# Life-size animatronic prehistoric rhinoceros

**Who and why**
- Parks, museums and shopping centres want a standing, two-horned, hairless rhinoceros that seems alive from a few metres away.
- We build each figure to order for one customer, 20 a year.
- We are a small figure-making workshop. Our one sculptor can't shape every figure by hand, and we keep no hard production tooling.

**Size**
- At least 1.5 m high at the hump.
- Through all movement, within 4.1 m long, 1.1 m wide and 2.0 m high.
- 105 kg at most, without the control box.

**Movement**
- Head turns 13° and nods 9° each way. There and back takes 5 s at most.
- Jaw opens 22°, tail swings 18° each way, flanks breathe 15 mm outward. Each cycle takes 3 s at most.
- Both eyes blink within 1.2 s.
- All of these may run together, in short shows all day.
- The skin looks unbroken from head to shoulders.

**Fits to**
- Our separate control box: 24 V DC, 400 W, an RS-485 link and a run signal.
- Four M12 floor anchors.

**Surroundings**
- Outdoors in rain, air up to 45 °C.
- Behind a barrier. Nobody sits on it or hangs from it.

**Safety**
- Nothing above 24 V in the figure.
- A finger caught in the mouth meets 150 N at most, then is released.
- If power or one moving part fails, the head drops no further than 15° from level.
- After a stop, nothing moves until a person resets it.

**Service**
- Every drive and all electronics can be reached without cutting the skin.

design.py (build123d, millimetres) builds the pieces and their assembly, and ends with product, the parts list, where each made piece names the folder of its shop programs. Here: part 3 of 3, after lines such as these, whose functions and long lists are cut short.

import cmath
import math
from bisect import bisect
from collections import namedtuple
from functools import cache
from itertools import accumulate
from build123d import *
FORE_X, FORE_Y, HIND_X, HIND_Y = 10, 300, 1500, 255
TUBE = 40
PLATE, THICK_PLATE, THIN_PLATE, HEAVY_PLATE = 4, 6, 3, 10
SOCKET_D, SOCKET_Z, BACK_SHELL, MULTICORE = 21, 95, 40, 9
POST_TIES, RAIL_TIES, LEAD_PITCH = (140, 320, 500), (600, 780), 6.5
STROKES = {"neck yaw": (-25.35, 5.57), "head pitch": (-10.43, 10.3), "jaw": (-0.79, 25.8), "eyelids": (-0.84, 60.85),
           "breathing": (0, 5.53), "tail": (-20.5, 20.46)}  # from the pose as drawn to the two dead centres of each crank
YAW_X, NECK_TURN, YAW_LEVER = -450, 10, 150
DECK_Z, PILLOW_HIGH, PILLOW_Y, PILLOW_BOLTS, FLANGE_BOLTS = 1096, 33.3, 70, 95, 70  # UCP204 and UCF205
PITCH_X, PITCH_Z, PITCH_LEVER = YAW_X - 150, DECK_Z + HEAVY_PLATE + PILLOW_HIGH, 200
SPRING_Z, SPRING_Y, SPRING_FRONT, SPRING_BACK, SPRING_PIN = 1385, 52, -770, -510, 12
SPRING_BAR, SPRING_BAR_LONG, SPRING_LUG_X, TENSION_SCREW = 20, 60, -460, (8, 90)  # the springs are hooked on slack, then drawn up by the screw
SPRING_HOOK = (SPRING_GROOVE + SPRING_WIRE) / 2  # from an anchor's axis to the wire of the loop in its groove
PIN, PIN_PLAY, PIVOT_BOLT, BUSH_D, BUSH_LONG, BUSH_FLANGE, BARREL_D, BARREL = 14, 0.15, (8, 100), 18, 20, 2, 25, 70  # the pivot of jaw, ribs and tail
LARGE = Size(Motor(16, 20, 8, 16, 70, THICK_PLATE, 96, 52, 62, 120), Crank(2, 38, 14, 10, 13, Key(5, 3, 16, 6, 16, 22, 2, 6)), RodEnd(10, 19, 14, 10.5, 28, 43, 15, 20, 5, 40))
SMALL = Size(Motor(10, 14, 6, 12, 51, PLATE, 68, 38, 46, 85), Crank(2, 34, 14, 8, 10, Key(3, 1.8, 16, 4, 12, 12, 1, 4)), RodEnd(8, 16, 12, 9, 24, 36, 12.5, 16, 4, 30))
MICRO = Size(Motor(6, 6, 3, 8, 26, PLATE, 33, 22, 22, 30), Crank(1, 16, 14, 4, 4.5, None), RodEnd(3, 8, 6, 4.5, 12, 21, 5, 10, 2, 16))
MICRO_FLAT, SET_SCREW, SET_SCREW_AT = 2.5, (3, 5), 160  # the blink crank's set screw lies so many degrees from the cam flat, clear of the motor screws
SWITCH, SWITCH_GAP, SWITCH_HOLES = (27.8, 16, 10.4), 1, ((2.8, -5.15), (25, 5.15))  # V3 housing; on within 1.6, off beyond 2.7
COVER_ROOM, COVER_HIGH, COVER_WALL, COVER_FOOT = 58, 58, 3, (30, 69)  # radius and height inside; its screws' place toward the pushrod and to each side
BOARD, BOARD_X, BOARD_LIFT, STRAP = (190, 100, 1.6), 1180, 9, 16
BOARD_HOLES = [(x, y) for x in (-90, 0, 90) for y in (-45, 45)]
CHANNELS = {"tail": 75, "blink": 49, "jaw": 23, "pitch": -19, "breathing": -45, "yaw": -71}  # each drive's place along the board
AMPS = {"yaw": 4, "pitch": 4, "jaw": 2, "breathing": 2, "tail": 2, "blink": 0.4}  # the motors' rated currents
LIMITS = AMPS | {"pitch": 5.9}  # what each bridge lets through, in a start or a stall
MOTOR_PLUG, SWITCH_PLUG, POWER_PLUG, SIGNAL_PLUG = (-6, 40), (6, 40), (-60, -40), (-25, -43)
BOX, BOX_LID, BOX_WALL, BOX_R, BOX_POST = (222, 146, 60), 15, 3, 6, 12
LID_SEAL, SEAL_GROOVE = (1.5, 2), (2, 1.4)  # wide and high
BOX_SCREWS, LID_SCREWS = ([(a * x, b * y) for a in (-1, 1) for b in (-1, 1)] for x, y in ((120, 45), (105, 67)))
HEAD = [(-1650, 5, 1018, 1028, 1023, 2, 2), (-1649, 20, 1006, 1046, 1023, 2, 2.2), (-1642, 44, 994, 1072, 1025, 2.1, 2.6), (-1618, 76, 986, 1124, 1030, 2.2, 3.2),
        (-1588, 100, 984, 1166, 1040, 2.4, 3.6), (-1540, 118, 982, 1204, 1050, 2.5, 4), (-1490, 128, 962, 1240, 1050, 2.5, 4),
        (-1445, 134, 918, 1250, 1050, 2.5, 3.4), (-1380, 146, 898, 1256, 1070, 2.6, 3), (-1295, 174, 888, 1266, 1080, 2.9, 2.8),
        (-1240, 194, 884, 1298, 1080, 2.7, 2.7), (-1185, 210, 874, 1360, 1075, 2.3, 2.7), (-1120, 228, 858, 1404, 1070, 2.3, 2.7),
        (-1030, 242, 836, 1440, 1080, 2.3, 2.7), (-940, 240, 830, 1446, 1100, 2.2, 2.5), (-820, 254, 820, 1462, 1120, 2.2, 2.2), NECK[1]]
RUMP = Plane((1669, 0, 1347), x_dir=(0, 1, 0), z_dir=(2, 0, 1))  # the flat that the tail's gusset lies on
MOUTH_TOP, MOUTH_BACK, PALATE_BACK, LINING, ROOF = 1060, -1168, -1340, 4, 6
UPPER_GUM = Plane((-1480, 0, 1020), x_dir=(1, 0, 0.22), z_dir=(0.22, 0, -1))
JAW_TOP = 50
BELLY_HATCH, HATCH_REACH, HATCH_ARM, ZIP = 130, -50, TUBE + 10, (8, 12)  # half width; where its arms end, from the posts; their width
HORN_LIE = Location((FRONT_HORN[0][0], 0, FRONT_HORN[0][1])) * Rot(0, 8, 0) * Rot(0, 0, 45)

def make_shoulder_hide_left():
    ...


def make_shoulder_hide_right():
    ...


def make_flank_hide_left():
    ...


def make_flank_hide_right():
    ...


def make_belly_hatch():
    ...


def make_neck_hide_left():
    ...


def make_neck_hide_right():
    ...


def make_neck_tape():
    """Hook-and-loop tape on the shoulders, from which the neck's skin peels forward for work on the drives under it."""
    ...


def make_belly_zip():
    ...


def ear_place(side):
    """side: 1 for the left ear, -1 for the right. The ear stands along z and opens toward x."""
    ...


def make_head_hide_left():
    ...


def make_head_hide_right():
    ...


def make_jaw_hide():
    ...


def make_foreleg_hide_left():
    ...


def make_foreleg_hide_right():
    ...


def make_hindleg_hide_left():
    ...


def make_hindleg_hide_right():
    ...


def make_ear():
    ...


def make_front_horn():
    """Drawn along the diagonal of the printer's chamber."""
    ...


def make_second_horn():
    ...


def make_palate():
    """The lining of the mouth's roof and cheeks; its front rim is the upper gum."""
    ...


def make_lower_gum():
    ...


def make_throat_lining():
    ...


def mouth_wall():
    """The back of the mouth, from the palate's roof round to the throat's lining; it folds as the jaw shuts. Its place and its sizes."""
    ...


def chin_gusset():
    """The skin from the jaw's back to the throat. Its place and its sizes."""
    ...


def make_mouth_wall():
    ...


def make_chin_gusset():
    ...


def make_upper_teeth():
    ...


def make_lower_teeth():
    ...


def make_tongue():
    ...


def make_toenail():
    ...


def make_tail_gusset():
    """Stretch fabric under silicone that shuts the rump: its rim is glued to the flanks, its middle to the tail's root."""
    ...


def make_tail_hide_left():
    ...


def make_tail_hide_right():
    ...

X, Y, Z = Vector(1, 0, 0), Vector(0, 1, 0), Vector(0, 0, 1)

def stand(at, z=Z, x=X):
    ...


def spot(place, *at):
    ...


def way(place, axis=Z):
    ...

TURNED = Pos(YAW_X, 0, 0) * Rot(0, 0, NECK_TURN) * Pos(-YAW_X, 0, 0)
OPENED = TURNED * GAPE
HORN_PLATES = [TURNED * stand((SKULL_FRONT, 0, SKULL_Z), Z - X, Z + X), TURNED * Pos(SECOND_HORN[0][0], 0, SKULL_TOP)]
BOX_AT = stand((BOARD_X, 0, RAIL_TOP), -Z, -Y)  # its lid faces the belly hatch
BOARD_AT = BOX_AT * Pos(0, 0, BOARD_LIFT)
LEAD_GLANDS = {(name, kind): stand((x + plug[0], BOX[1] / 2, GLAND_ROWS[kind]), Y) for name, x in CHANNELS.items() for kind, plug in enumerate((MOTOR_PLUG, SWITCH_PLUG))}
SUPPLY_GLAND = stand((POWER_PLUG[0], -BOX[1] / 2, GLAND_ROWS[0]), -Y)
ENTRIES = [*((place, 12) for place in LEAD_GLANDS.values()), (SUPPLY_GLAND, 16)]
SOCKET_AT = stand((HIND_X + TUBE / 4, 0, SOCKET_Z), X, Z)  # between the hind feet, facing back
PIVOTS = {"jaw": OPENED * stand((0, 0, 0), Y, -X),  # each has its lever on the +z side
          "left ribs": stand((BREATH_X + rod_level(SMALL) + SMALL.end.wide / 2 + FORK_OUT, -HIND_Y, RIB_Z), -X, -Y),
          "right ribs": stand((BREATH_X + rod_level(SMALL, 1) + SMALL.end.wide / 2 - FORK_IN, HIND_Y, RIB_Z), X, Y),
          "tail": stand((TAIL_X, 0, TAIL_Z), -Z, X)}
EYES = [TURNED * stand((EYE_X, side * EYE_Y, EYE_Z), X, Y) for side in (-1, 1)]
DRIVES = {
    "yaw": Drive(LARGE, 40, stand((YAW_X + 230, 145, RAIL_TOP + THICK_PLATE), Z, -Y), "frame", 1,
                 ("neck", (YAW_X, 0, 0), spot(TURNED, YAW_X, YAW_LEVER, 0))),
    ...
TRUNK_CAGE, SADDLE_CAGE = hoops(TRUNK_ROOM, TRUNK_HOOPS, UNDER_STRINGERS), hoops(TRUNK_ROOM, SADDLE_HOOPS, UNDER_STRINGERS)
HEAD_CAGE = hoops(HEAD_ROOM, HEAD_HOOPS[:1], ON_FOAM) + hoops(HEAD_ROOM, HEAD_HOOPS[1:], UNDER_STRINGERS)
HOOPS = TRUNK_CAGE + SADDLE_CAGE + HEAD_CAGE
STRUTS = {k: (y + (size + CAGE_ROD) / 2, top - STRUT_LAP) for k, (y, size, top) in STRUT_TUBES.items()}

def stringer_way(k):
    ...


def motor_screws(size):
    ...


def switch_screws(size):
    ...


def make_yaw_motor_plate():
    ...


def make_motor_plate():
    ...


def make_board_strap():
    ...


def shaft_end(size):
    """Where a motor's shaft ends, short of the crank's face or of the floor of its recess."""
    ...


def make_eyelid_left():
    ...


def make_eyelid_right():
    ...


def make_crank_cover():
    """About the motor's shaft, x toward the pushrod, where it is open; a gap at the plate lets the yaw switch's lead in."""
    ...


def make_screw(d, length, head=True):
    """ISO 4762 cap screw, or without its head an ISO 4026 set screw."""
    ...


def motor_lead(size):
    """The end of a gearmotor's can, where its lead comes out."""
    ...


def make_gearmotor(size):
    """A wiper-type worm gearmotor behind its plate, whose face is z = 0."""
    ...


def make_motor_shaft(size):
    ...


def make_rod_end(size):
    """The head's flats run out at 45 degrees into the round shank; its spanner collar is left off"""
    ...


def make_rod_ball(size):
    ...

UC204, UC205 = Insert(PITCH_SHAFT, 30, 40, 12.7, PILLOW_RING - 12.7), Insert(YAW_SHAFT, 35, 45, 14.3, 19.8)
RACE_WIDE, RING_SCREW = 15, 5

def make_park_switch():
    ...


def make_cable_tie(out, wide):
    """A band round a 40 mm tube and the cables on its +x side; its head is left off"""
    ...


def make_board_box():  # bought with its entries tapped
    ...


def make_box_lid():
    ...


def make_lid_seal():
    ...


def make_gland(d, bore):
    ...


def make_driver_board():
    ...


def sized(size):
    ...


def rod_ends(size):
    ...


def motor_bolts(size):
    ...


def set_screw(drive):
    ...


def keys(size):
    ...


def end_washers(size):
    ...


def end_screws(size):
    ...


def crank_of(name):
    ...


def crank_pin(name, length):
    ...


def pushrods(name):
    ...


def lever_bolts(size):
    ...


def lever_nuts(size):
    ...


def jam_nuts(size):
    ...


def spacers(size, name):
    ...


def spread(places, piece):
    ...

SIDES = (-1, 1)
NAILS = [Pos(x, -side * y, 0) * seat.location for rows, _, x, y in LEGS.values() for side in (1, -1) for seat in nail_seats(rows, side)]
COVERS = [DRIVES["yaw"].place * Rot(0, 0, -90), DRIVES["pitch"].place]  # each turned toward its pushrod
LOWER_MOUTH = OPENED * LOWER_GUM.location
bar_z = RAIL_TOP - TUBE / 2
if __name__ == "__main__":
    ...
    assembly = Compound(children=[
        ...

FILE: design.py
        EYES[0] * make_eyelid_left(),  # Eyelid left-1
        EYES[1] * make_eyelid_right(),  # Eyelid right-1
        DRIVES["yaw"].place * Pos(0, 0, -THICK_PLATE) * make_yaw_motor_plate(),  # Yaw motor plate-1
        *spread([d.place * Pos(0, 0, -PLATE) for d in sized(SMALL)], make_motor_plate()),  # Motor plate
        *spread([d.place for d in sized(LARGE)], make_gearmotor(LARGE)),  # Large gearmotor
        *spread([d.shaft for d in sized(LARGE)], make_motor_shaft(LARGE)),  # Large motor shaft
        *motor_bolts(LARGE),  # Large motor screw
        *keys(LARGE),  # Large key
        *end_washers(LARGE),  # Large end washer
        *end_screws(LARGE),  # Large end screw
        *spacers(LARGE, "large spacer"),  # Large spacer
        *spread(rod_ends(LARGE), make_rod_end(LARGE)),  # Large rod end
        *spread(rod_ends(LARGE), make_rod_ball(LARGE)),  # Large rod end ball
        *jam_nuts(LARGE),  # Large jam nut
        *lever_bolts(LARGE),  # Large lever bolt
        *lever_nuts(LARGE),  # Large lever nut
        *spread([d.place for d in sized(SMALL)], make_gearmotor(SMALL)),  # Small gearmotor
        *spread([d.shaft for d in sized(SMALL)], make_motor_shaft(SMALL)),  # Small motor shaft
        *motor_bolts(SMALL),  # Small motor screw
        *keys(SMALL),  # Small key
        *end_washers(SMALL),  # Small end washer
        *end_screws(SMALL),  # Small end screw
        *spacers(SMALL, "small spacer"),  # Small spacer
        *spread(rod_ends(SMALL), make_rod_end(SMALL)),  # Small rod end
        *spread(rod_ends(SMALL), make_rod_ball(SMALL)),  # Small rod end ball
        *jam_nuts(SMALL),  # Small jam nut
        *lever_bolts(SMALL),  # Small lever bolt
        *lever_nuts(SMALL),  # Small lever nut
        *spread([d.place for d in sized(MICRO)], make_gearmotor(MICRO)),  # Micro gearmotor
        *spread([d.shaft for d in sized(MICRO)], make_motor_shaft(MICRO)),  # Micro motor shaft
        *motor_bolts(MICRO),  # Micro motor screw
        set_screw(DRIVES["blink"]),  # Micro set screw-1
        *spacers(MICRO, "micro spacer"),  # Micro spacer
        *spread(rod_ends(MICRO), make_rod_end(MICRO)),  # Micro rod end
        *spread(rod_ends(MICRO), make_rod_ball(MICRO)),  # Micro rod end ball
        *jam_nuts(MICRO),  # Micro jam nut
        *lever_bolts(MICRO),  # Micro lever bolt
        *lever_nuts(MICRO),  # Micro lever nut
        crank_of("yaw"),  # Yaw crank-1
        *pushrods("yaw"),  # Yaw pushrod
        crank_of("pitch"),  # Pitch crank-1
        *pushrods("pitch"),  # Pitch pushrod
        crank_of("jaw"),  # Jaw crank-1
        *pushrods("jaw"),  # Jaw pushrod
        crank_of("breathing"),  # Breathing crank-1
        *pushrods("breathing"),  # Breathing pushrod
        crank_of("tail"),  # Tail crank-1
        *pushrods("tail"),  # Tail pushrod
        crank_of("blink"),  # Blink crank-1
        *pushrods("blink"),  # Blink pushrod
        *[crank_pin(name, 30) for name in ("yaw", "pitch")],  # Large crank pin
        *[crank_pin(name, 25) for name in ("jaw", "tail")],  # Small crank pin
        crank_pin("breathing", 40),  # Breathing crank pin-1
        crank_pin("blink", 20),  # Blink crank pin-1
        *spread(COVERS, make_crank_cover()),  # Crank cover
        *[p * Pos(COVER_FOOT[0], s * COVER_FOOT[1], COVER_WALL) * make_screw(4, 8) for p in COVERS for s in SIDES],  # Cover screw
        *spread([d.place * Pos(d.size.crank.hub / 2 + SWITCH_GAP, 0, 0) for d in DRIVES.values()], make_park_switch()),  # Park switch
        *[d.place * Pos(x, y, SWITCH[2]) * make_screw(3, 14) for d in DRIVES.values() for x, y in switch_screws(d.size)],  # Switch screw
        *spread([BOARD_AT * Pos(0, y, -BOARD_LIFT - THIN_PLATE) for _, y in BOARD_HOLES[:2]], make_board_strap()),  # Board strap
        BOX_AT * make_board_box(),  # Board box-1
        *[BOX_AT * Pos(x, y, BOX_WALL) * make_screw(4, 8) for x, y in BOX_SCREWS],  # Box screw
        BOX_AT * stand((0, 0, BOX[2] + BOX_LID), -Z) * make_box_lid(),  # Box lid-1
        BOX_AT * stand((0, 0, BOX[2] + SEAL_GROOVE[1]), -Z) * make_lid_seal(),  # Lid seal-1
        *[BOX_AT * Pos(x, y, BOX[2] + BOX_LID) * make_screw(4, 25) for x, y in LID_SCREWS],  # Lid screw
        *spread([BOX_AT * p for p in LEAD_GLANDS.values()], make_gland(12, 6)),  # Lead gland
        BOX_AT * SUPPLY_GLAND * make_gland(16, MULTICORE),  # Supply gland-1
        BOARD_AT * make_driver_board(),  # Driver board-1
        *[BOARD_AT * Pos(x, y, BOARD[2]) * make_screw(3, 8) for x, y in BOARD_HOLES],  # Board screw
        *spread([stand((HIND_X, HIND_Y, z), Z, -X) for z in POST_TIES], make_cable_tie(MULTICORE + 0.5, MULTICORE)),  # Post cable tie
        *spread([stand((x, HIND_Y, bar_z), X, -Y) for x in RAIL_TIES], make_cable_tie(3 * LEAD_PITCH + 1, 4 * LEAD_PITCH + 1)),  # Rail cable tie
        Location() * make_shoulder_hide_left(),  # Shoulder hide left-1
        Location() * make_shoulder_hide_right(),  # Shoulder hide right-1
        Location() * make_flank_hide_left(),  # Flank hide left-1
        Location() * make_flank_hide_right(),  # Flank hide right-1
        Location() * make_belly_hatch(),  # Belly hatch-1
        *spread([Pos(0, s * (BELLY_HATCH + ZIP[0] / 2), 0) for s in SIDES], make_belly_zip()),  # Belly zip
        Location() * make_foreleg_hide_left(),  # Foreleg hide left-1
        Location() * make_foreleg_hide_right(),  # Foreleg hide right-1
        Location() * make_hindleg_hide_left(),  # Hindleg hide left-1
        Location() * make_hindleg_hide_right(),  # Hindleg hide right-1
        *spread(NAILS, make_toenail()),  # Toenail
        Location() * make_tail_hide_left(),  # Tail hide left-1
        Location() * make_tail_hide_right(),  # Tail hide right-1
        RUMP.location * make_tail_gusset(),  # Tail gusset-1
        Location() * make_neck_hide_left(),  # Neck hide left-1
        Location() * make_neck_hide_right(),  # Neck hide right-1
        Location() * make_neck_tape(),  # Neck tape-1
        TURNED * make_head_hide_left(),  # Head hide left-1
        TURNED * make_head_hide_right(),  # Head hide right-1
        *spread([TURNED * ear_place(-s) for s in SIDES], make_ear()),  # Ear
        TURNED * HORN_LIE * make_front_horn(),  # Front horn-1
        TURNED * make_second_horn(),  # Second horn-1
        TURNED * make_palate(),  # Palate-1
        TURNED * UPPER_GUM.location * make_upper_teeth(),  # Upper teeth-1
        OPENED * make_jaw_hide(),  # Jaw hide-1
        OPENED * Pos(0, 0, JAW_TOP) * make_throat_lining(),  # Throat lining-1
        TURNED * mouth_wall()[0] * make_mouth_wall(),  # Mouth wall-1
        TURNED * chin_gusset()[0] * make_chin_gusset(),  # Chin gusset-1
        LOWER_MOUTH * make_lower_gum(),  # Lower gum-1
        LOWER_MOUTH * Pos(0, 0, LINING) * make_lower_teeth(),  # Lower teeth-1
        LOWER_MOUTH * Pos(0, 0, LINING) * make_tongue(),  # Tongue-1
    ])

    def n(name, *numbers):
        return [f"{name}-{k}" for k in numbers or (1,)]

    def every(name, count):
        return n(name, *range(1, count + 1))

    def put(names, come=Z, travel=150, *further):
        moves = {"path": [come * travel, *further]} if further else {"from": come, "travel": travel}
        return {"put": [names] if isinstance(names, str) else names, **moves}

    def made(names, material, finish):
        return {name: {"folder": name.lower().replace(" ", "_"), "material": material, "finish": finish} for name in names.split(", ")}

    def thread(d, start, end, male=False):
        return {"male": male, "d": d, "pitch": {3: 0.5, 4: 0.7, 6: 1, 8: 1.25, 10: 1.5, 12: 1.5, 16: 1.5, SOCKET_D: 1}[d], "from": start, "to": end}

    def join(kind, first, others):
        joins.extend([first, other, kind] for other in others)

    def hinge(name, on, moves, at, axis):
        return {"name": name, "type": "hinge", "on": on, "moves": moves, "at": at, "axis": axis, **({"range": STROKES[name]} if name in STROKES else {})}

    HIDE, IVORY, STEEL, PRIMER = "#8b7654 rubber", "#ddd9bd plastic", "mild steel S235", "#8e2f2c paint"

    AHEAD, ACROSS = way(TURNED, -X), way(TURNED, Y)
    cages = [f"{part} %s {letter}" for part, cage in (("Trunk", TRUNK_CAGE), ("Saddle", SADDLE_CAGE), ("Skull", HEAD_CAGE)) for letter in "ABCDEFGH"[:len(cage)]]
    hoop, standoff = ([name % kind + "-1" for name in cages] for kind in ("hoop", "standoff"))
    stringer = [f"Stringer {letter}-1" for letter in "ABCDEFGHIJ"]
    struts = {k: every(cages[k].replace("Trunk", "Hoop") % "strut", 2) for k in STRUTS}
    trunk_struts, skull_struts = ([name for k in STRUTS if (HOOPS[k] in HEAD_CAGE) == in_head for name in struts[k]] for in_head in (False, True))
    neck_hoops = ["Neck hoop A-1", "Neck hoop B-1"]
    hangers, spigots = ["Jaw hanger-1", *every("Rib hanger", 2), "Tail hanger-1"], ["Front spigot-1", "Second spigot-1"]
    enclosure = {"bought": "flanged enclosure IP66, 222 x 146 x 75, with brass inserts", "material": "PC V0", "finish": "light grey plastic"}
    pieces = {
        **made("Base rail, Rail cap, Base bar, Anchor sleeve, Socket tab, Leg post, Shoulder bar, Chest bar, Middle bar, Hip bar, Trunk rail, Brace, "
               "Chest beam, Chest diagonal, Chest plate, Rib upright, Tail post, Ankle hoop, Shin hoop, Knee hoop, Yoke deck, Yoke web, Neck beam, Skull tube, "
               "Front spigot, Second spigot, Jaw hanger, Rib hanger, Tail hanger, Tail motor post, Spring lug, "
               "Pitch lever, Horn plate, Pivot barrel, Jaw lever, Jaw cheek, Jaw bow, Rib lever, Rib cheek, Rib rod, Tail lever, Tail cheek, "
               "Tail core, Eye bracket, Yaw motor plate, Motor plate, Board strap, " + ", ".join(c[:-2] for c in hoop + standoff + stringer + trunk_struts + skull_struts), STEEL, PRIMER),
        **made("Neck hoop A, Neck hoop B", STEEL, "#8b7654 paint"),
        **made("Yaw shaft", "alloy steel 42CrMo4", PRIMER), **made("Pitch shaft, Spring anchor", "structural steel S355", PRIMER),
        **made("Spring bar, " + ", ".join(f"{name.title()} crank" for name in DRIVES), "steel C45", "zinc steel"),
        **made("Pivot pin, Eye stem, Large spacer, Small spacer, Micro spacer", "stainless steel 303", "stainless steel"),
        **made("Bush", "phosphor bronze", "bronze"), **made("Balance spring", "spring steel", "zinc steel"),
        **made("Driver board", "FR4", "green plastic"),
        **made("Eyeball", "resin", "#17110e plastic"), **made("Eyelid left, Eyelid right", "PA12", "#4d4032 paint"),
        **made("Shoulder hide left, Shoulder hide right, Flank hide left, Flank hide right, Belly hatch, Foreleg hide left, Foreleg hide right, "
               "Hindleg hide left, Hindleg hide right, Tail hide left, Tail hide right, "
               "Neck hide left, Neck hide right, Head hide left, Head hide right, Ear, Jaw hide", "foam", HIDE),
        **made("Chin gusset, Tail gusset", "fabric", HIDE), **made("Mouth wall", "fabric", "#43262a rubber"),
        **made("Palate, Throat lining", "foam", "#43262a rubber"), **made("Lower gum", "foam", "#8f6a68 rubber"), **made("Tongue", "foam", "#a85a72 rubber"),
        **made("Front horn", "PA12", "#857852 paint"), **made("Second horn", "PA12", "#c4bb9c paint"),
        **made("Crank cover", "PA12", "black plastic"),
        **made("Upper teeth, Lower teeth", "PA12", IVORY), **made("Toenail", "resin", "#b3b3a0 plastic"),
        "Socket": {"bought": "circular panel socket IP68 with sealed back shell, 21 mm, 2 x 30 A and 4 x 5 A", "finish": "black plastic", "grams": 40,
                   "threads": [thread(SOCKET_D, (0, 0, 0), (0, 0, -16), True)]},
        **{f"{where} cable tie": {"bought": "nylon cable tie 4.8 x 250", "finish": "black plastic", "grams": 2, "flexible": True} for where in ("Post", "Rail")},
        "Socket nut": {"bought": "panel nut M21x1", "finish": "black plastic", "grams": 3, "threads": [thread(SOCKET_D, (0, 0, 0), (0, 0, 5))]},
        "Park switch": {"bought": "inductive proximity switch 24 V PNP, V3 housing, 2 mm range, IP67", "finish": "orange plastic", "grams": 15},
        **{name: {"bought": size} for name, size in {
            "Bearing bolt": "ISO4762 M10x35", "Bearing nut": "ISO10511 M10", "Ring set screw": "ISO4026 M6x5", "Pillow bolt": "ISO4762 M10x40",
            "Pivot bolt": "ISO4762 M%dx%d" % PIVOT_BOLT, "Pivot nut": "ISO10511 M8", "Eye nut": "ISO10511 M6", "Eye washer": "ISO7089 M6",
            "Tension screw": "ISO4017 M%dx%d" % TENSION_SCREW, "Tension nut": "ISO4035 M8", "Micro set screw": "ISO4026 M%dx%d" % SET_SCREW,
            "Large crank pin": "ISO4762 M10x30", "Small crank pin": "ISO4762 M8x25", "Breathing crank pin": "ISO4762 M8x40",
            "Blink crank pin": "ISO4762 M3x20", "Switch screw": "ISO4762 M3x14", "Board screw": "ISO4762 M3x8",
            "Cover screw": "ISO4762 M4x8", "Box screw": "ISO4762 M4x8", "Lid screw": "ISO4762 M4x25", "Lead gland": "GLAND M12", "Supply gland": "GLAND M16"}.items()},
        "Board box": {**enclosure, "grams": 290, "threads": [
            *(thread(3, (x, y, BOARD_LIFT), (x, y, BOARD_LIFT - 7.5)) for x, y in BOARD_HOLES), *(thread(4, (x, y, BOX[2]), (x, y, BOX[2] - 12)) for x, y in LID_SCREWS),
            *(thread(d, place.position, spot(place, 0, 0, -BOX_WALL)) for place, d in ENTRIES)]},
        "Box lid": {**enclosure, "bought": "lid of the IP66 enclosure", "grams": 150},
        "Lid seal": {"bought": "closed-cell EPDM foam seal of the IP66 enclosure", "material": "foam", "finish": "black rubber", "grams": 1},
        "Belly zip": {"bought": "open-ended nylon zip fastener no. 8, 1440 mm", "material": "fabric", "finish": HIDE, "grams": 45},
        "Neck tape": {"bought": "hook-and-loop tape, 25 mm x 2 m", "material": "fabric", "finish": HIDE, "grams": 35},
    }
    for name, unit, ring, grams in (("Flange bearing", "UCF205 sealed flange ball bearing unit", UC205, 670), ("Pillow block", "UCP204 sealed pillow block ball bearing unit", UC204, 540)):
        level = ring.above - RING_SCREW
        pieces[name] = {"bought": unit, "material": "cast iron", "finish": "#2f5d50 paint", "grams": grams}
        pieces[f"{name} ring"] = {"bought": unit, "finish": "steel", "grams": 110, "threads": [thread(6, (ring.collar / 2, 0, level), (ring.bore / 2, 0, level))]}
    SIZES = {"Large": (LARGE, "60 W, 12 N m at 16 rpm", 1900, 110), "Small": (SMALL, "30 W, 4 N m at 30 rpm", 950, 35), "Micro": (MICRO, "5 W, 0.4 N m at 65 rpm", 150, 8)}
    for word, (size, rating, grams, shaft_grams) in SIZES.items():
        m, c, e = size
        motor, end = f"DC worm gear motor 24 V {rating}, IP53", f"rod end bearing M{e.pin} female"
        pieces |= {
            f"{word} gearmotor": {"bought": motor, "finish": "dark grey paint", "grams": grams,
                                  "threads": [thread(m.screw, (x, y, -m.plate), (x, y, -m.plate - m.screw_long)) for x, y in motor_screws(size)]},
            f"{word} motor shaft": {"bought": motor, "finish": "steel", "grams": shaft_grams},
            f"{word} rod end": {"bought": end, "material": "steel", "finish": "zinc steel", "threads": [thread(e.pin, (e.reach, 0, 0), (e.reach - e.thread, 0, 0))]},
            f"{word} rod end ball": {"bought": end, "material": "steel", "finish": "chrome"},
            f"{word} motor screw": {"bought": f"ISO4762 M{m.screw}x{m.screw_long}"},
            f"{word} lever bolt": {"bought": f"ISO4762 M{e.pin}x{e.bolt}"}, f"{word} lever nut": {"bought": f"ISO10511 M{e.pin}"},
            f"{word} jam nut": {"bought": f"ISO4035 M{e.pin}"}}
        if key := c.key:
            pieces[f"{word} motor shaft"]["threads"] = [thread(key.screw, (0, 0, shaft_end(size)), (0, 0, shaft_end(size) - key.screw_long))]
            pieces |= {f"{word} key": {"bought": f"parallel key DIN 6885 B {key.wide} x {key.wide} x {key.long}", "material": "steel C45", "finish": "steel"},
                       f"{word} end washer": {"bought": f"large washer M{key.screw}, {key.washer} x {key.washer_thick}", "material": "steel", "finish": "zinc steel"},
                       f"{word} end screw": {"bought": f"ISO7380 M{key.screw}x{key.screw_long}"}}

    pivot = lambda k: n("Pivot pin", k) + n("Pivot bolt", k) + n("Pivot nut", k)
    ribs = lambda k: n("Rib lever", k) + n("Rib cheek", k) + n("Rib rod", 3 * k - 2, 3 * k - 1, 3 * k)
    # The springs are listed with the neck, but stretch to the head; the flanks are listed with the frame, but flex with the ribs
    bodies = {
        "frame": [],
        "neck": ["Yaw shaft-1", "Yoke deck-1", "Yoke web-1", "Spring lug-1", "Spring bar-1", "Tension screw-1", *every("Tension nut", 2), *every("Balance spring", 2),
                 *every("Flange bearing ring", 2), *every("Ring set screw", 2), *every("Pillow block", 2), *every("Pillow bolt", 4), *n("Bearing nut", 9, 10, 11, 12),
                 "Crank cover-2", *n("Cover screw", 3, 4)],
        "head": ["Pitch shaft-1", "Neck beam-1", "Skull tube-1", *every("Pitch lever", 2), "Spring anchor-1", *every("Pillow block ring", 2), *n("Ring set screw", 3, 4),
                 *every("Horn plate", 2), *spigots, hangers[0], "Pivot barrel-1", *every("Bush", 2),
                 "Motor plate-1", "Eye bracket-1", *every("Eye stem", 2), *every("Eye washer", 2), *every("Eye nut", 2), *every("Eyeball", 2),
                 *hoop[10:], *standoff[10:], *stringer[7:], *skull_struts],
        "jaw": ["Jaw lever-1", "Jaw cheek-1", "Jaw bow-1", *pivot(1)],
        "left lid": ["Eyelid left-1"], "right lid": ["Eyelid right-1"], "left ribs": ribs(1) + pivot(2), "right ribs": ribs(2) + pivot(3),
        "tail": ["Tail lever-1", "Tail cheek-1", "Tail core-1", *pivot(4)],
    }
    joints = [hinge("neck yaw", "frame", "neck", (YAW_X, 0, DECK_Z), Z),
              hinge("head pitch", "neck", "head", spot(TURNED, PITCH_X, 0, PITCH_Z), ACROSS),
              hinge("jaw", "head", "jaw", OPENED.position, ACROSS),
              hinge("eyelids", "head", "left lid", EYES[0].position, -AHEAD),
              hinge("right eyelid", "head", "right lid", EYES[1].position, AHEAD),
              hinge("breathing", "frame", "left ribs", PIVOTS["left ribs"].position, -X),
              hinge("right ribs", "frame", "right ribs", PIVOTS["right ribs"].position, X),
              hinge("tail", "frame", "tail", PIVOTS["tail"].position, Z)]

    # Tubes and plates are MIG welded and crossed rods spot welded; each weldment is painted before bushes and drives go in
    joins, loops, fitting, motors = [], [], {}, {}
    for bar in every("Base bar", 2):
        join("weld", bar, every("Base rail", 2))
    join("weld", "Base bar-2", ["Socket tab-1"])
    join("glue", "Box lid-1", ["Lid seal-1"])
    join("tie", "Leg post-4", every("Post cable tie", 3))
    join("tie", "Trunk rail-2", every("Rail cable tie", 2))
    for k in range(1, 5):
        join("weld", f"Leg post-{k}", [f"Base rail-{k}" if k < 3 else "Base bar-2", *(f"{name} hoop-{k}" for name in ("Ankle", "Shin", "Knee"))])
        join("weld", f"Chest diagonal-{k}", n("Chest beam", 1, 3) if k < 3 else n("Chest beam", 2, 4))
        join("weld", f"Leg post-{k}", ["Shoulder bar-1", "Chest bar-1"] if k < 3 else ["Hip bar-1", f"Brace-{k}"])
        join("weld", f"Chest beam-{k}", ["Chest bar-1", "Chest plate-1"] if k < 3 else ["Shoulder bar-1", "Chest plate-2", *standoff[:2]])
        join("weld", hangers[k - 1], [f"Pivot barrel-{k}", ("Skull tube-1", *every("Rib upright", 2), "Tail post-1")[k - 1]])
        join("press", f"Pivot barrel-{k}", n("Bush", 2 * k - 1, 2 * k))
    for k in (1, 2):
        join("weld", f"Trunk rail-{k}", ["Shoulder bar-1", "Middle bar-1", "Hip bar-1", *n("Brace", k, k + 2), f"Rib upright-{k}", *every("Board strap", 2), *standoff[2:7], *standoff[8:10]])
        for arm in ribs(k)[:2]:
            join("weld", arm, ribs(k)[2:])
        join("weld", f"Pitch lever-{k}", ["Neck beam-1", "Spring anchor-1"])
        join("weld", f"Horn plate-{k}", [spigots[k - 1]])
        join("weld", f"Base rail-{k}", n("Rail cap", 2 * k - 1, 2 * k) + n("Anchor sleeve", 2 * k - 1, 2 * k))
        join("glue", f"Eye stem-{k}", n("Eyeball", k))
    for k, name in enumerate(hoop):
        join("weld", name, [standoff[k], *(stringer[:7] if k < 10 else stringer[7:] if k > 10 else [])])
    for k, pair in struts.items():
        for strut, under in zip(pair, n("Chest beam", 3, 4) if k == 1 else every("Trunk rail", 2) if k < 10 else n("Skull tube" if k == 11 else "Neck beam", 1, 1)):
            join("weld", strut, [hoop[k], under])
    join("weld", "Chest bar-1", every("Brace", 2))
    join("weld", "Chest beam-4", ["Yaw motor plate-1"])
    join("weld", "Middle bar-1", ["Motor plate-2"])
    join("weld", "Hip bar-1", ["Tail post-1", "Tail motor post-1", standoff[7]])
    join("weld", "Motor plate-3", ["Tail post-1", "Tail motor post-1"])
    join("weld", "Yoke deck-1", ["Yaw shaft-1", "Yoke web-1"])
    join("weld", "Yoke web-1", ["Spring lug-1"])
    join("weld", "Neck beam-1", ["Pitch shaft-1", "Skull tube-1", "Motor plate-1", *standoff[12:]])
    join("weld", "Skull tube-1", [*every("Horn plate", 2), "Eye bracket-1", *standoff[10:12]])
    join("weld", "Jaw bow-1", ["Jaw lever-1", "Jaw cheek-1"])
    join("weld", "Tail core-1", ["Tail lever-1", "Tail cheek-1"])

    # Each drive: motor and switch on the carrying link, a crank, and a pushrod to each lever
    # Every screw in a tapped hole in steel (crank pins; end, set, motor, switch, cover and box screws) takes medium thread locker, which is not listed as a join
    MOTOR_WAYS = {"yaw": [-Z * 55, X * 600, -Z * 500], "breathing": [X * -2, Y * 80, -Z * 700], "blink": [Z * 300]}  # out through the cage
    ROD_WAYS = {"neck": [Y, -X * 160, Y * 400], "head": [-Z, -Z * 65, -AHEAD * 300, X * 615, Z * 500], "jaw": [-Z - AHEAD / 2, -AHEAD * 700],
                "left ribs": [-Y, -Y * 40, -Z * 800], "right ribs": [Y, Y * 40, -Z * 800], "tail": [-Y, -Y * 50, X * 400], "left lid": [Z], "right lid": [-ACROSS, -ACROSS * 60, AHEAD * 40, Z * 300]}
    crank_pins = dict(zip(DRIVES, (*every("Large crank pin", 2), "Small crank pin-1", "Breathing crank pin-1", "Small crank pin-2", "Blink crank pin-1")))
    for word, (size, *_) in SIZES.items():
        j = 0
        for k, drive in enumerate(sized(size), 1):
            i, name = next((i, name) for i, name in enumerate(DRIVES, 1) if DRIVES[name] is drive)
            w = lambda part, *numbers: n(f"{word} {part}", *numbers)
            axis, crank, arm = way(drive.place), f"{name} crank", f"{name.title()} crank-1"
            motors[name] = w("gearmotor", k) + w("motor shaft", k)
            screws, switch = w("motor screw", 3 * k - 2, 3 * k - 1, 3 * k), n("Park switch", i) + n("Switch screw", 2 * i - 1, 2 * i)
            pieces[f"{name.title()} pushrod"] = {"bought": f"ROD M{size.end.pin}x{drive.stud}"}
            bodies[drive.on] += w("gearmotor", k) + screws + switch
            if size.crank.key:
                fixings = w("key", k) + w("end washer", k) + w("end screw", k)
                cranked = [put(fixings[0], axis, 20), put(arm, axis, 28), put(fixings[1], axis, 10), put(fixings[2], axis, 22)]
            else:
                fixings = w("set screw", k)
                cranked = [{"group": crank, "steps": [put(arm), put(fixings, way(drive.shaft, -X))]}, put("@" + crank, axis, 28)]
            bodies[crank] = [arm, *w("motor shaft", k), *fixings, crank_pins[name]]
            joints.append(hinge(crank, drive.on, crank, drive.place.position, axis))
            fitting[name] = [put(motors[name], -axis, 30, *MOTOR_WAYS.get(name, ())), put(screws, axis, 18), put(switch[0], axis, 18), put(switch[1:], axis, 18), *cranked]
            for layer, (link, moves) in enumerate(zip(drive.links, drive.moves), 1):
                j += 1
                pushrod, stud, along = f"{moves} pushrod", f"{name.title()} pushrod-{layer}", way(link, X)
                bodies[crank] += w("spacer", j) + w("rod end ball", 2 * j - 1)
                bodies[pushrod] = [stud, *w("rod end", 2 * j - 1, 2 * j), *w("jam nut", 2 * j - 1, 2 * j)]
                bodies[moves] += w("rod end ball", 2 * j) + w("lever bolt", j) + w("lever nut", j)
                joints.append(hinge(pushrod, crank, pushrod, link.position, axis))
                loops.append({"between": [pushrod, moves], "at": spot(link, drive.rod, 0, 0), "axis": axis})
                ends = [put(parts, along * s, 30) for e, s in ((2 * j - 1, -1), (2 * j, 1)) for parts in (w("jam nut", e), w("rod end", e) + w("rod end ball", e))]
                fitting[name] += [put(w("spacer", j), axis, 15), {"group": pushrod, "steps": [put(stud), *ends]}, put("@" + pushrod, ROD_WAYS[moves][0], 35, *ROD_WAYS[moves][1:]),
                                  put(w("lever nut", j), along, 20), put(w("lever bolt", j), -axis if size is MICRO else axis, size.end.bolt + 0.5)]
            fitting[name].append(put(crank_pins[name], axis, 45))

    def pinned(k, name, come, *further):
        axis = way(PIVOTS[name])
        return [put(f"Bush-{2 * k - 1}", -axis, 30), put(f"Bush-{2 * k}", axis, 30), put(f"Pivot pin-{k}", axis, 80),
                put("@" + name, come, 50, *further), put(f"Pivot bolt-{k}", axis, 105), put(f"Pivot nut-{k}", -axis, 25)]

    order = [
        put(every("Trunk rail", 2)), put("Middle bar-1"), put("Motor plate-2"), put(every("Board strap", 2)), put(every("Rib upright", 2)), put(hangers[1:3]),
        put(n("Pivot barrel", 2, 3), X), put([hoop[2], hoop[8]], -X, 300), put([hoop[9], *hoop[3:7]], X, 950), put(standoff[2:7] + standoff[8:10], Y, 900),
        put("Shoulder bar-1", -X), put("Hip bar-1", X), put(["Tail post-1", "Tail motor post-1"]), put("Motor plate-3", -Y), put(hangers[3], X), put("Pivot barrel-4"),
        put(every("Leg post", 4), -Z), put(every("Brace", 2), -X, 300), put("Chest bar-1", -X), put("Brace-3", -Y, 300), put("Brace-4", Y, 300),
        *(put(every(name, 4), -Z, 600) for name in ("Knee hoop", "Shin hoop", "Ankle hoop")),
        {"group": "base", "steps": [put(every("Base rail", 2)), put(every("Rail cap", 4)), put(every("Anchor sleeve", 4)), put(every("Base bar", 2)), put("Socket tab-1")]},
        put("@base", -Z),  # from here on the figure stands on its base, and is lifted by it
        put(every("Chest beam", 2), -X), put("Chest plate-1"), put(every("Chest diagonal", 4)), put(n("Chest beam", 3, 4), -X), put("Chest plate-2"), put("Yaw motor plate-1"),
        put(hoop[:2], -X, 500), put(standoff[:2]), put(standoff[7], X), put(hoop[7], X, 300),
        put(trunk_struts, Z, 700), *(put(stringer[k], stringer_way(k), 900) for k in range(7)),
        {"group": "yoke", "steps": [put("Yoke deck-1"), put("Yaw shaft-1", -Z), put("Yoke web-1"), put("Spring lug-1", -ACROSS)]},
        {"group": "jaw", "steps": [put("Jaw bow-1"), put(["Jaw lever-1", "Jaw cheek-1"])]},
        *({"group": name, "steps": [put(ribs(k)[:2]), put(ribs(k)[2:], X, 400)]} for k, name in enumerate(DRIVES["breathing"].moves, 1)),
        {"group": "tail", "steps": [put("Tail core-1"), put("Tail cheek-1", -Z), put("Tail lever-1", -Z)]},
        {"group": "skull", "steps": [
            put("Neck beam-1"), put("Pitch shaft-1", ACROSS, 200), put("Skull tube-1", -Z), put("Pitch lever-1", -ACROSS), put("Pitch lever-2", ACROSS),
            put("Spring anchor-1", ACROSS), put("Motor plate-1", -Z), put(hangers[0], -Z), put("Pivot barrel-1", ACROSS), put(every("Horn plate", 2)), put("Eye bracket-1"),
            put(hoop[10:], AHEAD, 700), put(standoff[10:], ACROSS, 500), put(skull_struts, Z, 350), *(put(stringer[k], way(TURNED, stringer_way(k))) for k in range(7, 10)),
            *(put(name, way(place)) for name, place in zip(spigots, HORN_PLATES)),
            *pinned(1, "jaw", -Z), *fitting["jaw"], put(every("Eye stem", 2), AHEAD, 20), put(every("Eye washer", 2), -AHEAD, 20), put(every("Eye nut", 2), -AHEAD, 20),
            put(["Eyelid left-1", "Eyelid right-1", *every("Eyeball", 2)], AHEAD, 70), *fitting["blink"],
            *(put([f"Pillow block-{k}", f"Pillow block ring-{k}"], ACROSS * s) for k, s in enumerate(SIDES, 1)), put(n("Ring set screw", 3, 4), Z, 30)]},
        *(step for k in (1, 2) for step in (put([f"Flange bearing-{k}", f"Flange bearing ring-{k}"], -X), put(n("Bearing bolt", *range(4 * k - 3, 4 * k + 1)), Z, 60, -X * 300),
                                            put(n("Bearing nut", *range(4 * k - 3, 4 * k + 1)), -Z, 30))),
        put("@yoke", Z, 900), put(every("Ring set screw", 2), -X, 30), put("@skull", AHEAD, 300),
        put(every("Pillow bolt", 4), Z, 45), put(n("Bearing nut", 9, 10, 11, 12), -Z, 30),
        *fitting["yaw"], *fitting["pitch"], put("Tension screw-1", -AHEAD, 95), put("Tension nut-1", AHEAD, 85), put("Spring bar-1", AHEAD, 55), put(every("Balance spring", 2), Z, 40), put("Tension nut-2", AHEAD, 35),
        put("Crank cover-1", Z, 60, Y * 400), put(n("Cover screw", 1, 2), Z, 40), put("Crank cover-2", -ACROSS, 100, AHEAD * 60, -Y * 600), put(n("Cover screw", 3, 4), -ACROSS, 40),
        *pinned(2, "left ribs", -Y, -Y * 600), *pinned(3, "right ribs", Y, Y * 600), *pinned(4, "tail", X),
        *fitting["breathing"], *fitting["tail"],
        {"group": "box", "steps": [put("Board box-1"), put(every("Lead gland", 12), -X, 20), put("Supply gland-1", X, 20), put("Driver board-1", -Z), put(every("Board screw", 6), -Z)]},
        put("@box", -Z, 400), put(every("Box screw", 4), -Z, 80),
        {"group": "lid", "steps": [put("Box lid-1"), put("Lid seal-1")]}, put("@lid", -Z, 300), put(every("Lid screw", 4), -Z, 40), put("Socket-1", X, 60), put("Socket nut-1", -X, 50),
        {"put": every("Post cable tie", 3) + every("Rail cable tie", 2), "in_place": "tied"},
    ]

    # The hide is glued to the cage with contact adhesive; its seams are taped with fabric and sealed with silicone
    # The belly hatch hangs on two zips, and its loose ends drain; the neck's back edge lies on hook-and-loop tape
    # The neck's hoops are listed with the frame, but ride in its skin
    head, neck, shoulder, side, tail = halves = [[f"{part} hide left-1", f"{part} hide right-1"] for part in ("Head", "Neck", "Shoulder", "Flank", "Tail")]
    legs = [f"{part}leg hide {side}-1" for part in ("Fore", "Hind") for side in ("left", "right")]
    bodies["tail"] += tail
    bodies["head"] += [*head, "Mouth wall-1", "Chin gusset-1", *every("Ear", 2), "Front horn-1", "Second horn-1", "Palate-1", "Upper teeth-1"]
    bodies["jaw"] += ["Jaw hide-1", "Throat lining-1", "Lower gum-1", "Lower teeth-1", "Tongue-1"]
    for k in (0, 1):
        join("glue", shoulder[k], [*stringer[1 - k:6:2], f"Belly zip-{k + 1}", legs[k], side[k], "Neck tape-1"])
        join("glue", side[k], [*stringer[1 - k:6:2], f"Belly zip-{k + 1}", legs[k + 2], "Tail gusset-1"])
        join("glue", head[k], [hoop[10], stringer[9 - k], f"Ear-{k + 1}", "Front horn-1", "Second horn-1", "Palate-1", neck[k], "Chin gusset-1"])
        join("glue", neck[k], [*neck_hoops, "Neck tape-1"])
        join("glue", tail[k], ["Tail core-1", "Tail gusset-1"])
    for left, right in halves:
        join("glue", left, [right])
    for k, leg in enumerate(legs, 1):
        join("glue", leg, [f"Ankle hoop-{k}", f"Shin hoop-{k}", f"Knee hoop-{k}", *n("Toenail", 3 * k - 2, 3 * k - 1, 3 * k)])
    join("glue", "Front horn-1", spigots[:1])
    join("glue", "Second horn-1", spigots[1:])
    join("glue", "Belly hatch-1", every("Belly zip", 2))
    join("glue", "Palate-1", ["Upper teeth-1", "Mouth wall-1"])
    join("glue", "Throat lining-1", ["Mouth wall-1"])
    join("glue", "Jaw hide-1", ["Jaw bow-1", "Throat lining-1", "Lower gum-1", "Chin gusset-1"])
    join("glue", "Lower gum-1", ["Lower teeth-1", "Tongue-1"])
    order += [
        put(neck_hoops[1], AHEAD, 1400), put(neck_hoops[0], AHEAD, 1400),
        *(put(pair[k], across * s, 600) for pair, across in ((head, ACROSS), (shoulder, Y), (side, Y)) for k, s in enumerate(SIDES)),
        {"put": ["Neck tape-1"], "in_place": "wound"}, {"put": ["Tail gusset-1"], "in_place": "threaded"},
        *(put(pair[k], Y * s, 600) for pair in (neck, tail) for k, s in enumerate(SIDES)),
        {"group": "hatch", "steps": [put("Belly hatch-1"), put("Belly zip-1", -Y, 20), put("Belly zip-2", Y, 20)]}, put("@hatch", -Z, 320, -X * 1800),
        {"put": legs, "in_place": "opened"},  # each leg is slit down its inner side, wrapped round its hoops and glued shut
        *(put(f"Toenail-{k}", way(place), 40) for k, place in enumerate(NAILS, 1)),
        put("Palate-1", -Z, 100), put("Upper teeth-1", -Z, 30),
        {"group": "mouth", "steps": [put("Jaw hide-1"), *(put(name, way(LOWER_MOUTH)) for name in ("Throat lining-1", "Lower gum-1", "Lower teeth-1", "Tongue-1"))]},
        put("@mouth", way(OPENED, -X), 400), put("Mouth wall-1", AHEAD - Z / 5, 300), put("Chin gusset-1", AHEAD / 20 - Z, 80),
        *(put(f"Ear-{k}", way(TURNED * ear_place(-s))) for k, s in enumerate(SIDES, 1)),
        put("Front horn-1", way(HORN_PLATES[0]), 250), put("Second horn-1", Z, 250),
    ]

    def plug(name, at):
        return ["frame", spot(BOARD_AT, CHANNELS[name] + at[0], at[1], BOARD[2] + 8), -Z]

    def gland(place, outward):
        return [["frame", spot(BOX_AT * place, 0, 0, z), way(BOX_AT * place) * outward] for z in (-8, 25)[::outward]]

    def lead(name, kind):
        """A drive's motor lead (kind 0) or switch lead (1): from its plug through its gland, along the rails, past both neck pivots, to its end."""
        drive = DRIVES[name]
        start = plug(name, (MOTOR_PLUG, SWITCH_PLUG)[kind])
        number = 2 * list(CHANNELS).index(name) + kind - 2
        lane, tied = 8 * number, (HIND_Y - TUBE / 2 - 0.5 - LEAD_PITCH * (2.5 - number // 4), bar_z + LEAD_PITCH * (number % 4 - 1.5))
        at, inward = ((drive.size.crank.hub / 2 + SWITCH_GAP + SWITCH[0], 0, SWITCH[2] / 2), -X) if kind else (motor_lead(drive.size), -Y)
        points = [start, *gland(LEAD_GLANDS[name, kind], 1)]
        if name != "tail":
            points += [*(["frame", (x, *tied), -X] for x in (860, *RAIL_TIES[::-1])), ["frame", (450, 120 + lane, 1060), -X]]
        if drive.on != "frame" or name == "yaw":
            points += [["frame", (200, 120 + lane, 1060), -X]]
        if drive.on != "frame":
            points += [["frame", (-105, lane - 30, 1062), -X], ["frame", (-240, lane - 75, 1070), -X]]
        if drive.on == "head":
            points += [["neck", spot(TURNED, YAW_X, lane - 75, 1180), AHEAD], ["neck", spot(TURNED, -520, lane - 75, 1195), AHEAD + Z / 2], ["head", spot(TURNED, -690, lane - 75, 1195), AHEAD - Z / 2]]
        carried = TURNED if drive.on != "frame" else Location()
        points += [[drive.on, spot(carried, *p), way(carried, Vector(d))] for p, d in LAST_BENDS.get((name, kind), ())]
        return {"d": (6, 3)[kind] if drive.size is not MICRO else 3, "finish": ("black rubber", "grey rubber")[kind],
                "through": [*points, [drive.on, spot(drive.place, *at), way(drive.place, inward)]]}

    LAST_BENDS = {("yaw", 0): [((60, 180, 990), (-1, 0, 0)), ((-5, 176, 995), (-1, 0, 0.3))],
                  ("yaw", 1): [((-60, 60, 1062), (-1, -0.5, 0)), ((-185, 35, 1062), (-1, 0, 0))],
                  ("pitch", 0): [((-315, 15, 1120), (0, 1, 0.3))],
                  ("pitch", 1): [((-440, -15, 1180), (-1, 0, 1)), ((-475, 15, 1300), (0, 0, 1))],
                  ("jaw", 0): [((-790, -60, 1060), (0, 0, -1)), ((-860, -40, 915), (-1, 0, 0))],
                  ("jaw", 1): [((-755, -50, 1130), (0, 0.3, -1)), ((-800, 4, 1082), (-1, 0, 0))],
                  ("blink", 0): [((-830, -83, 1185), (-1, 0, 0)), ((-1050, -70, 1200), (-1, 0, 0)), ((-1145, -50, 1225), (-1, 0.4, 0.4)), ((-1190, -10, 1248), (-0.6, 1, 0))],
                  ("blink", 1): [((-830, -75, 1185), (-1, 0, 0)), ((-1150, -62, 1195), (-1, 0, 0)), ((-1222, -70, 1195), (-1, 0, 0))],
                  ("breathing", 0): [((340, 160, 1150), (0, 0, 1)), ((350, 40, 1260), (0, -1, 0))],
                  ("tail", 0): [((1048, -72, 1045), (0, 0, 1)), ((1250, -92, 1180), (1, 0, 0))],
                  ("tail", 1): [((1060, -81, 1050), (0, 0, 1)), ((1300, -20, 1215), (1, 0.3, 0)), ((1420, 20, 1215), (1, 0, 0))]}
    up_post = HIND_X - (TUBE + MULTICORE + 0.5) / 2
    multicore = [["frame", spot(SOCKET_AT, 0, 0, -BACK_SHELL), -X], ["frame", (HIND_X - 75, 50, 50), Y - Z], ["frame", (HIND_X - 55, 130, TUBE / 2), Y],
                 ["frame", (up_post - 3, HIND_Y - 40, TUBE / 2), Y], *(["frame", (up_post, HIND_Y, z), Z] for z in (TUBE + 20, *POST_TIES)),
                 ["frame", (HIND_X - 28, HIND_Y - 30, 630), Z], ["frame", (HIND_X, HIND_Y - 33, 740), Z], ["frame", (HIND_X, HIND_Y - 33, 860), Z],
                 ["frame", (1420, 120, 970), Z / 2 - X - Y], *gland(SUPPLY_GLAND, -1)]
    # Rails: 24 V DC, 16.7 A, from the 400 W supply of the separate control box, through its stop button's contactor, the socket and the
    # multicore (2 x 2.5 and 4 x 0.25 mm2) to the driver board; there 3.3 V, 50 mA, for its controller. Mains, fuse and earth stay in the box.
    # The thin cores are the sequencer's RS-485 link with its ground, and RUN from the box's start relay. The stop button or a power cut drops that
    # relay, and all bridges sleep until it is reset by hand; the cranks then go home one at a time, the jaw by the way that opens it.
    # Each channel: a fuse and a full bridge that limits the current; a motor lead (2 x 1 mm2, 10 A plug) to pitch (5.9 A), yaw (4 A), jaw, breathing and
    # tail (2 A each) or blink (0.4 A), 16.3 A in all; a switch lead (24 V, 10 mA) to the park switch, at whose signal the bridge brakes the motor.
    # A drive that stays at its limit for 0.3 s, or misses its park switch, backs off and is shut down. No holding brakes or encoders.
    # The leads are also tied to each standoff that they cross, with a slack loop at the neck; only the ties on post and rail are drawn
    cables = [{"d": MULTICORE, "finish": "black rubber", "through": [*multicore, ["frame", spot(BOARD_AT, *POWER_PLUG, BOARD[2] + 8), Z]]},
              {"d": 4, "finish": "grey rubber", "through": [["frame", spot(BOARD_AT, *at, BOARD[2] + 8), up] for at, up in ((POWER_PLUG, -Z), (SIGNAL_PLUG, Z))]},  # its thin cores
              *(lead(name, kind) for name in DRIVES for kind in (0, 1))]

    product = {
        "name": "Animatronic prehistoric rhinoceros",
        "yearly": 20,
        "pieces": pieces, "bodies": bodies, "joins": joins, "joints": joints, "loops": loops, "cables": cables, "order": order,
        "slings": [*([name, "frame", "head"] for name in neck), ["Mouth wall-1", "head", "jaw"], ["Chin gusset-1", "head", "jaw"], ["Tail gusset-1", "frame", "tail"]],
        "springs": [{"copy": f"Balance spring-{k}", "from": ["neck", spot(TURNED, SPRING_BACK + SPRING_HOOK, s * SPRING_Y, SPRING_Z)],
                     "to": ["head", spot(TURNED, SPRING_FRONT - SPRING_HOOK, s * SPRING_Y, SPRING_Z)]} for k, s in enumerate(SIDES, 1)],
        # At the joint, in mid stroke: the motor's torque times lever over throw; the peak is what its bridge's current limit leaves
        "drives": [{"joint": joint, "by": motors[name], "rated": rated, "peak": round(rated * LIMITS[name] / AMPS[name], 2), "speed": speed} for joint, name, rated, speed in (
            ("neck yaw", "yaw", 45, 25), ("head pitch", "pitch", 66, 17), ("jaw", "jaw", 17, 40), ("eyelids", "blink", 0.75, 200),
            ("breathing", "breathing", 83, 8), ("tail", "tail", 11, 60))],
        "tools": [{"on": "Skull tube-1", "at": spot(TURNED, HEAD[0][0], 0, HEAD[0][4]), "payload_kg": 0}],
        "show": [{"move": {"jaw crank": 360, "blink crank": 720, "breathing crank": 360, "tail crank": 360}, "seconds": 2, "steady": True},
                 {"move": {"yaw crank": 360, "pitch crank": 360, "jaw crank": 1080, "tail crank": 1080}, "seconds": 4, "steady": True}],
        "spec": {"grams": 105000, "volts": 24, "watts": 400},
    }
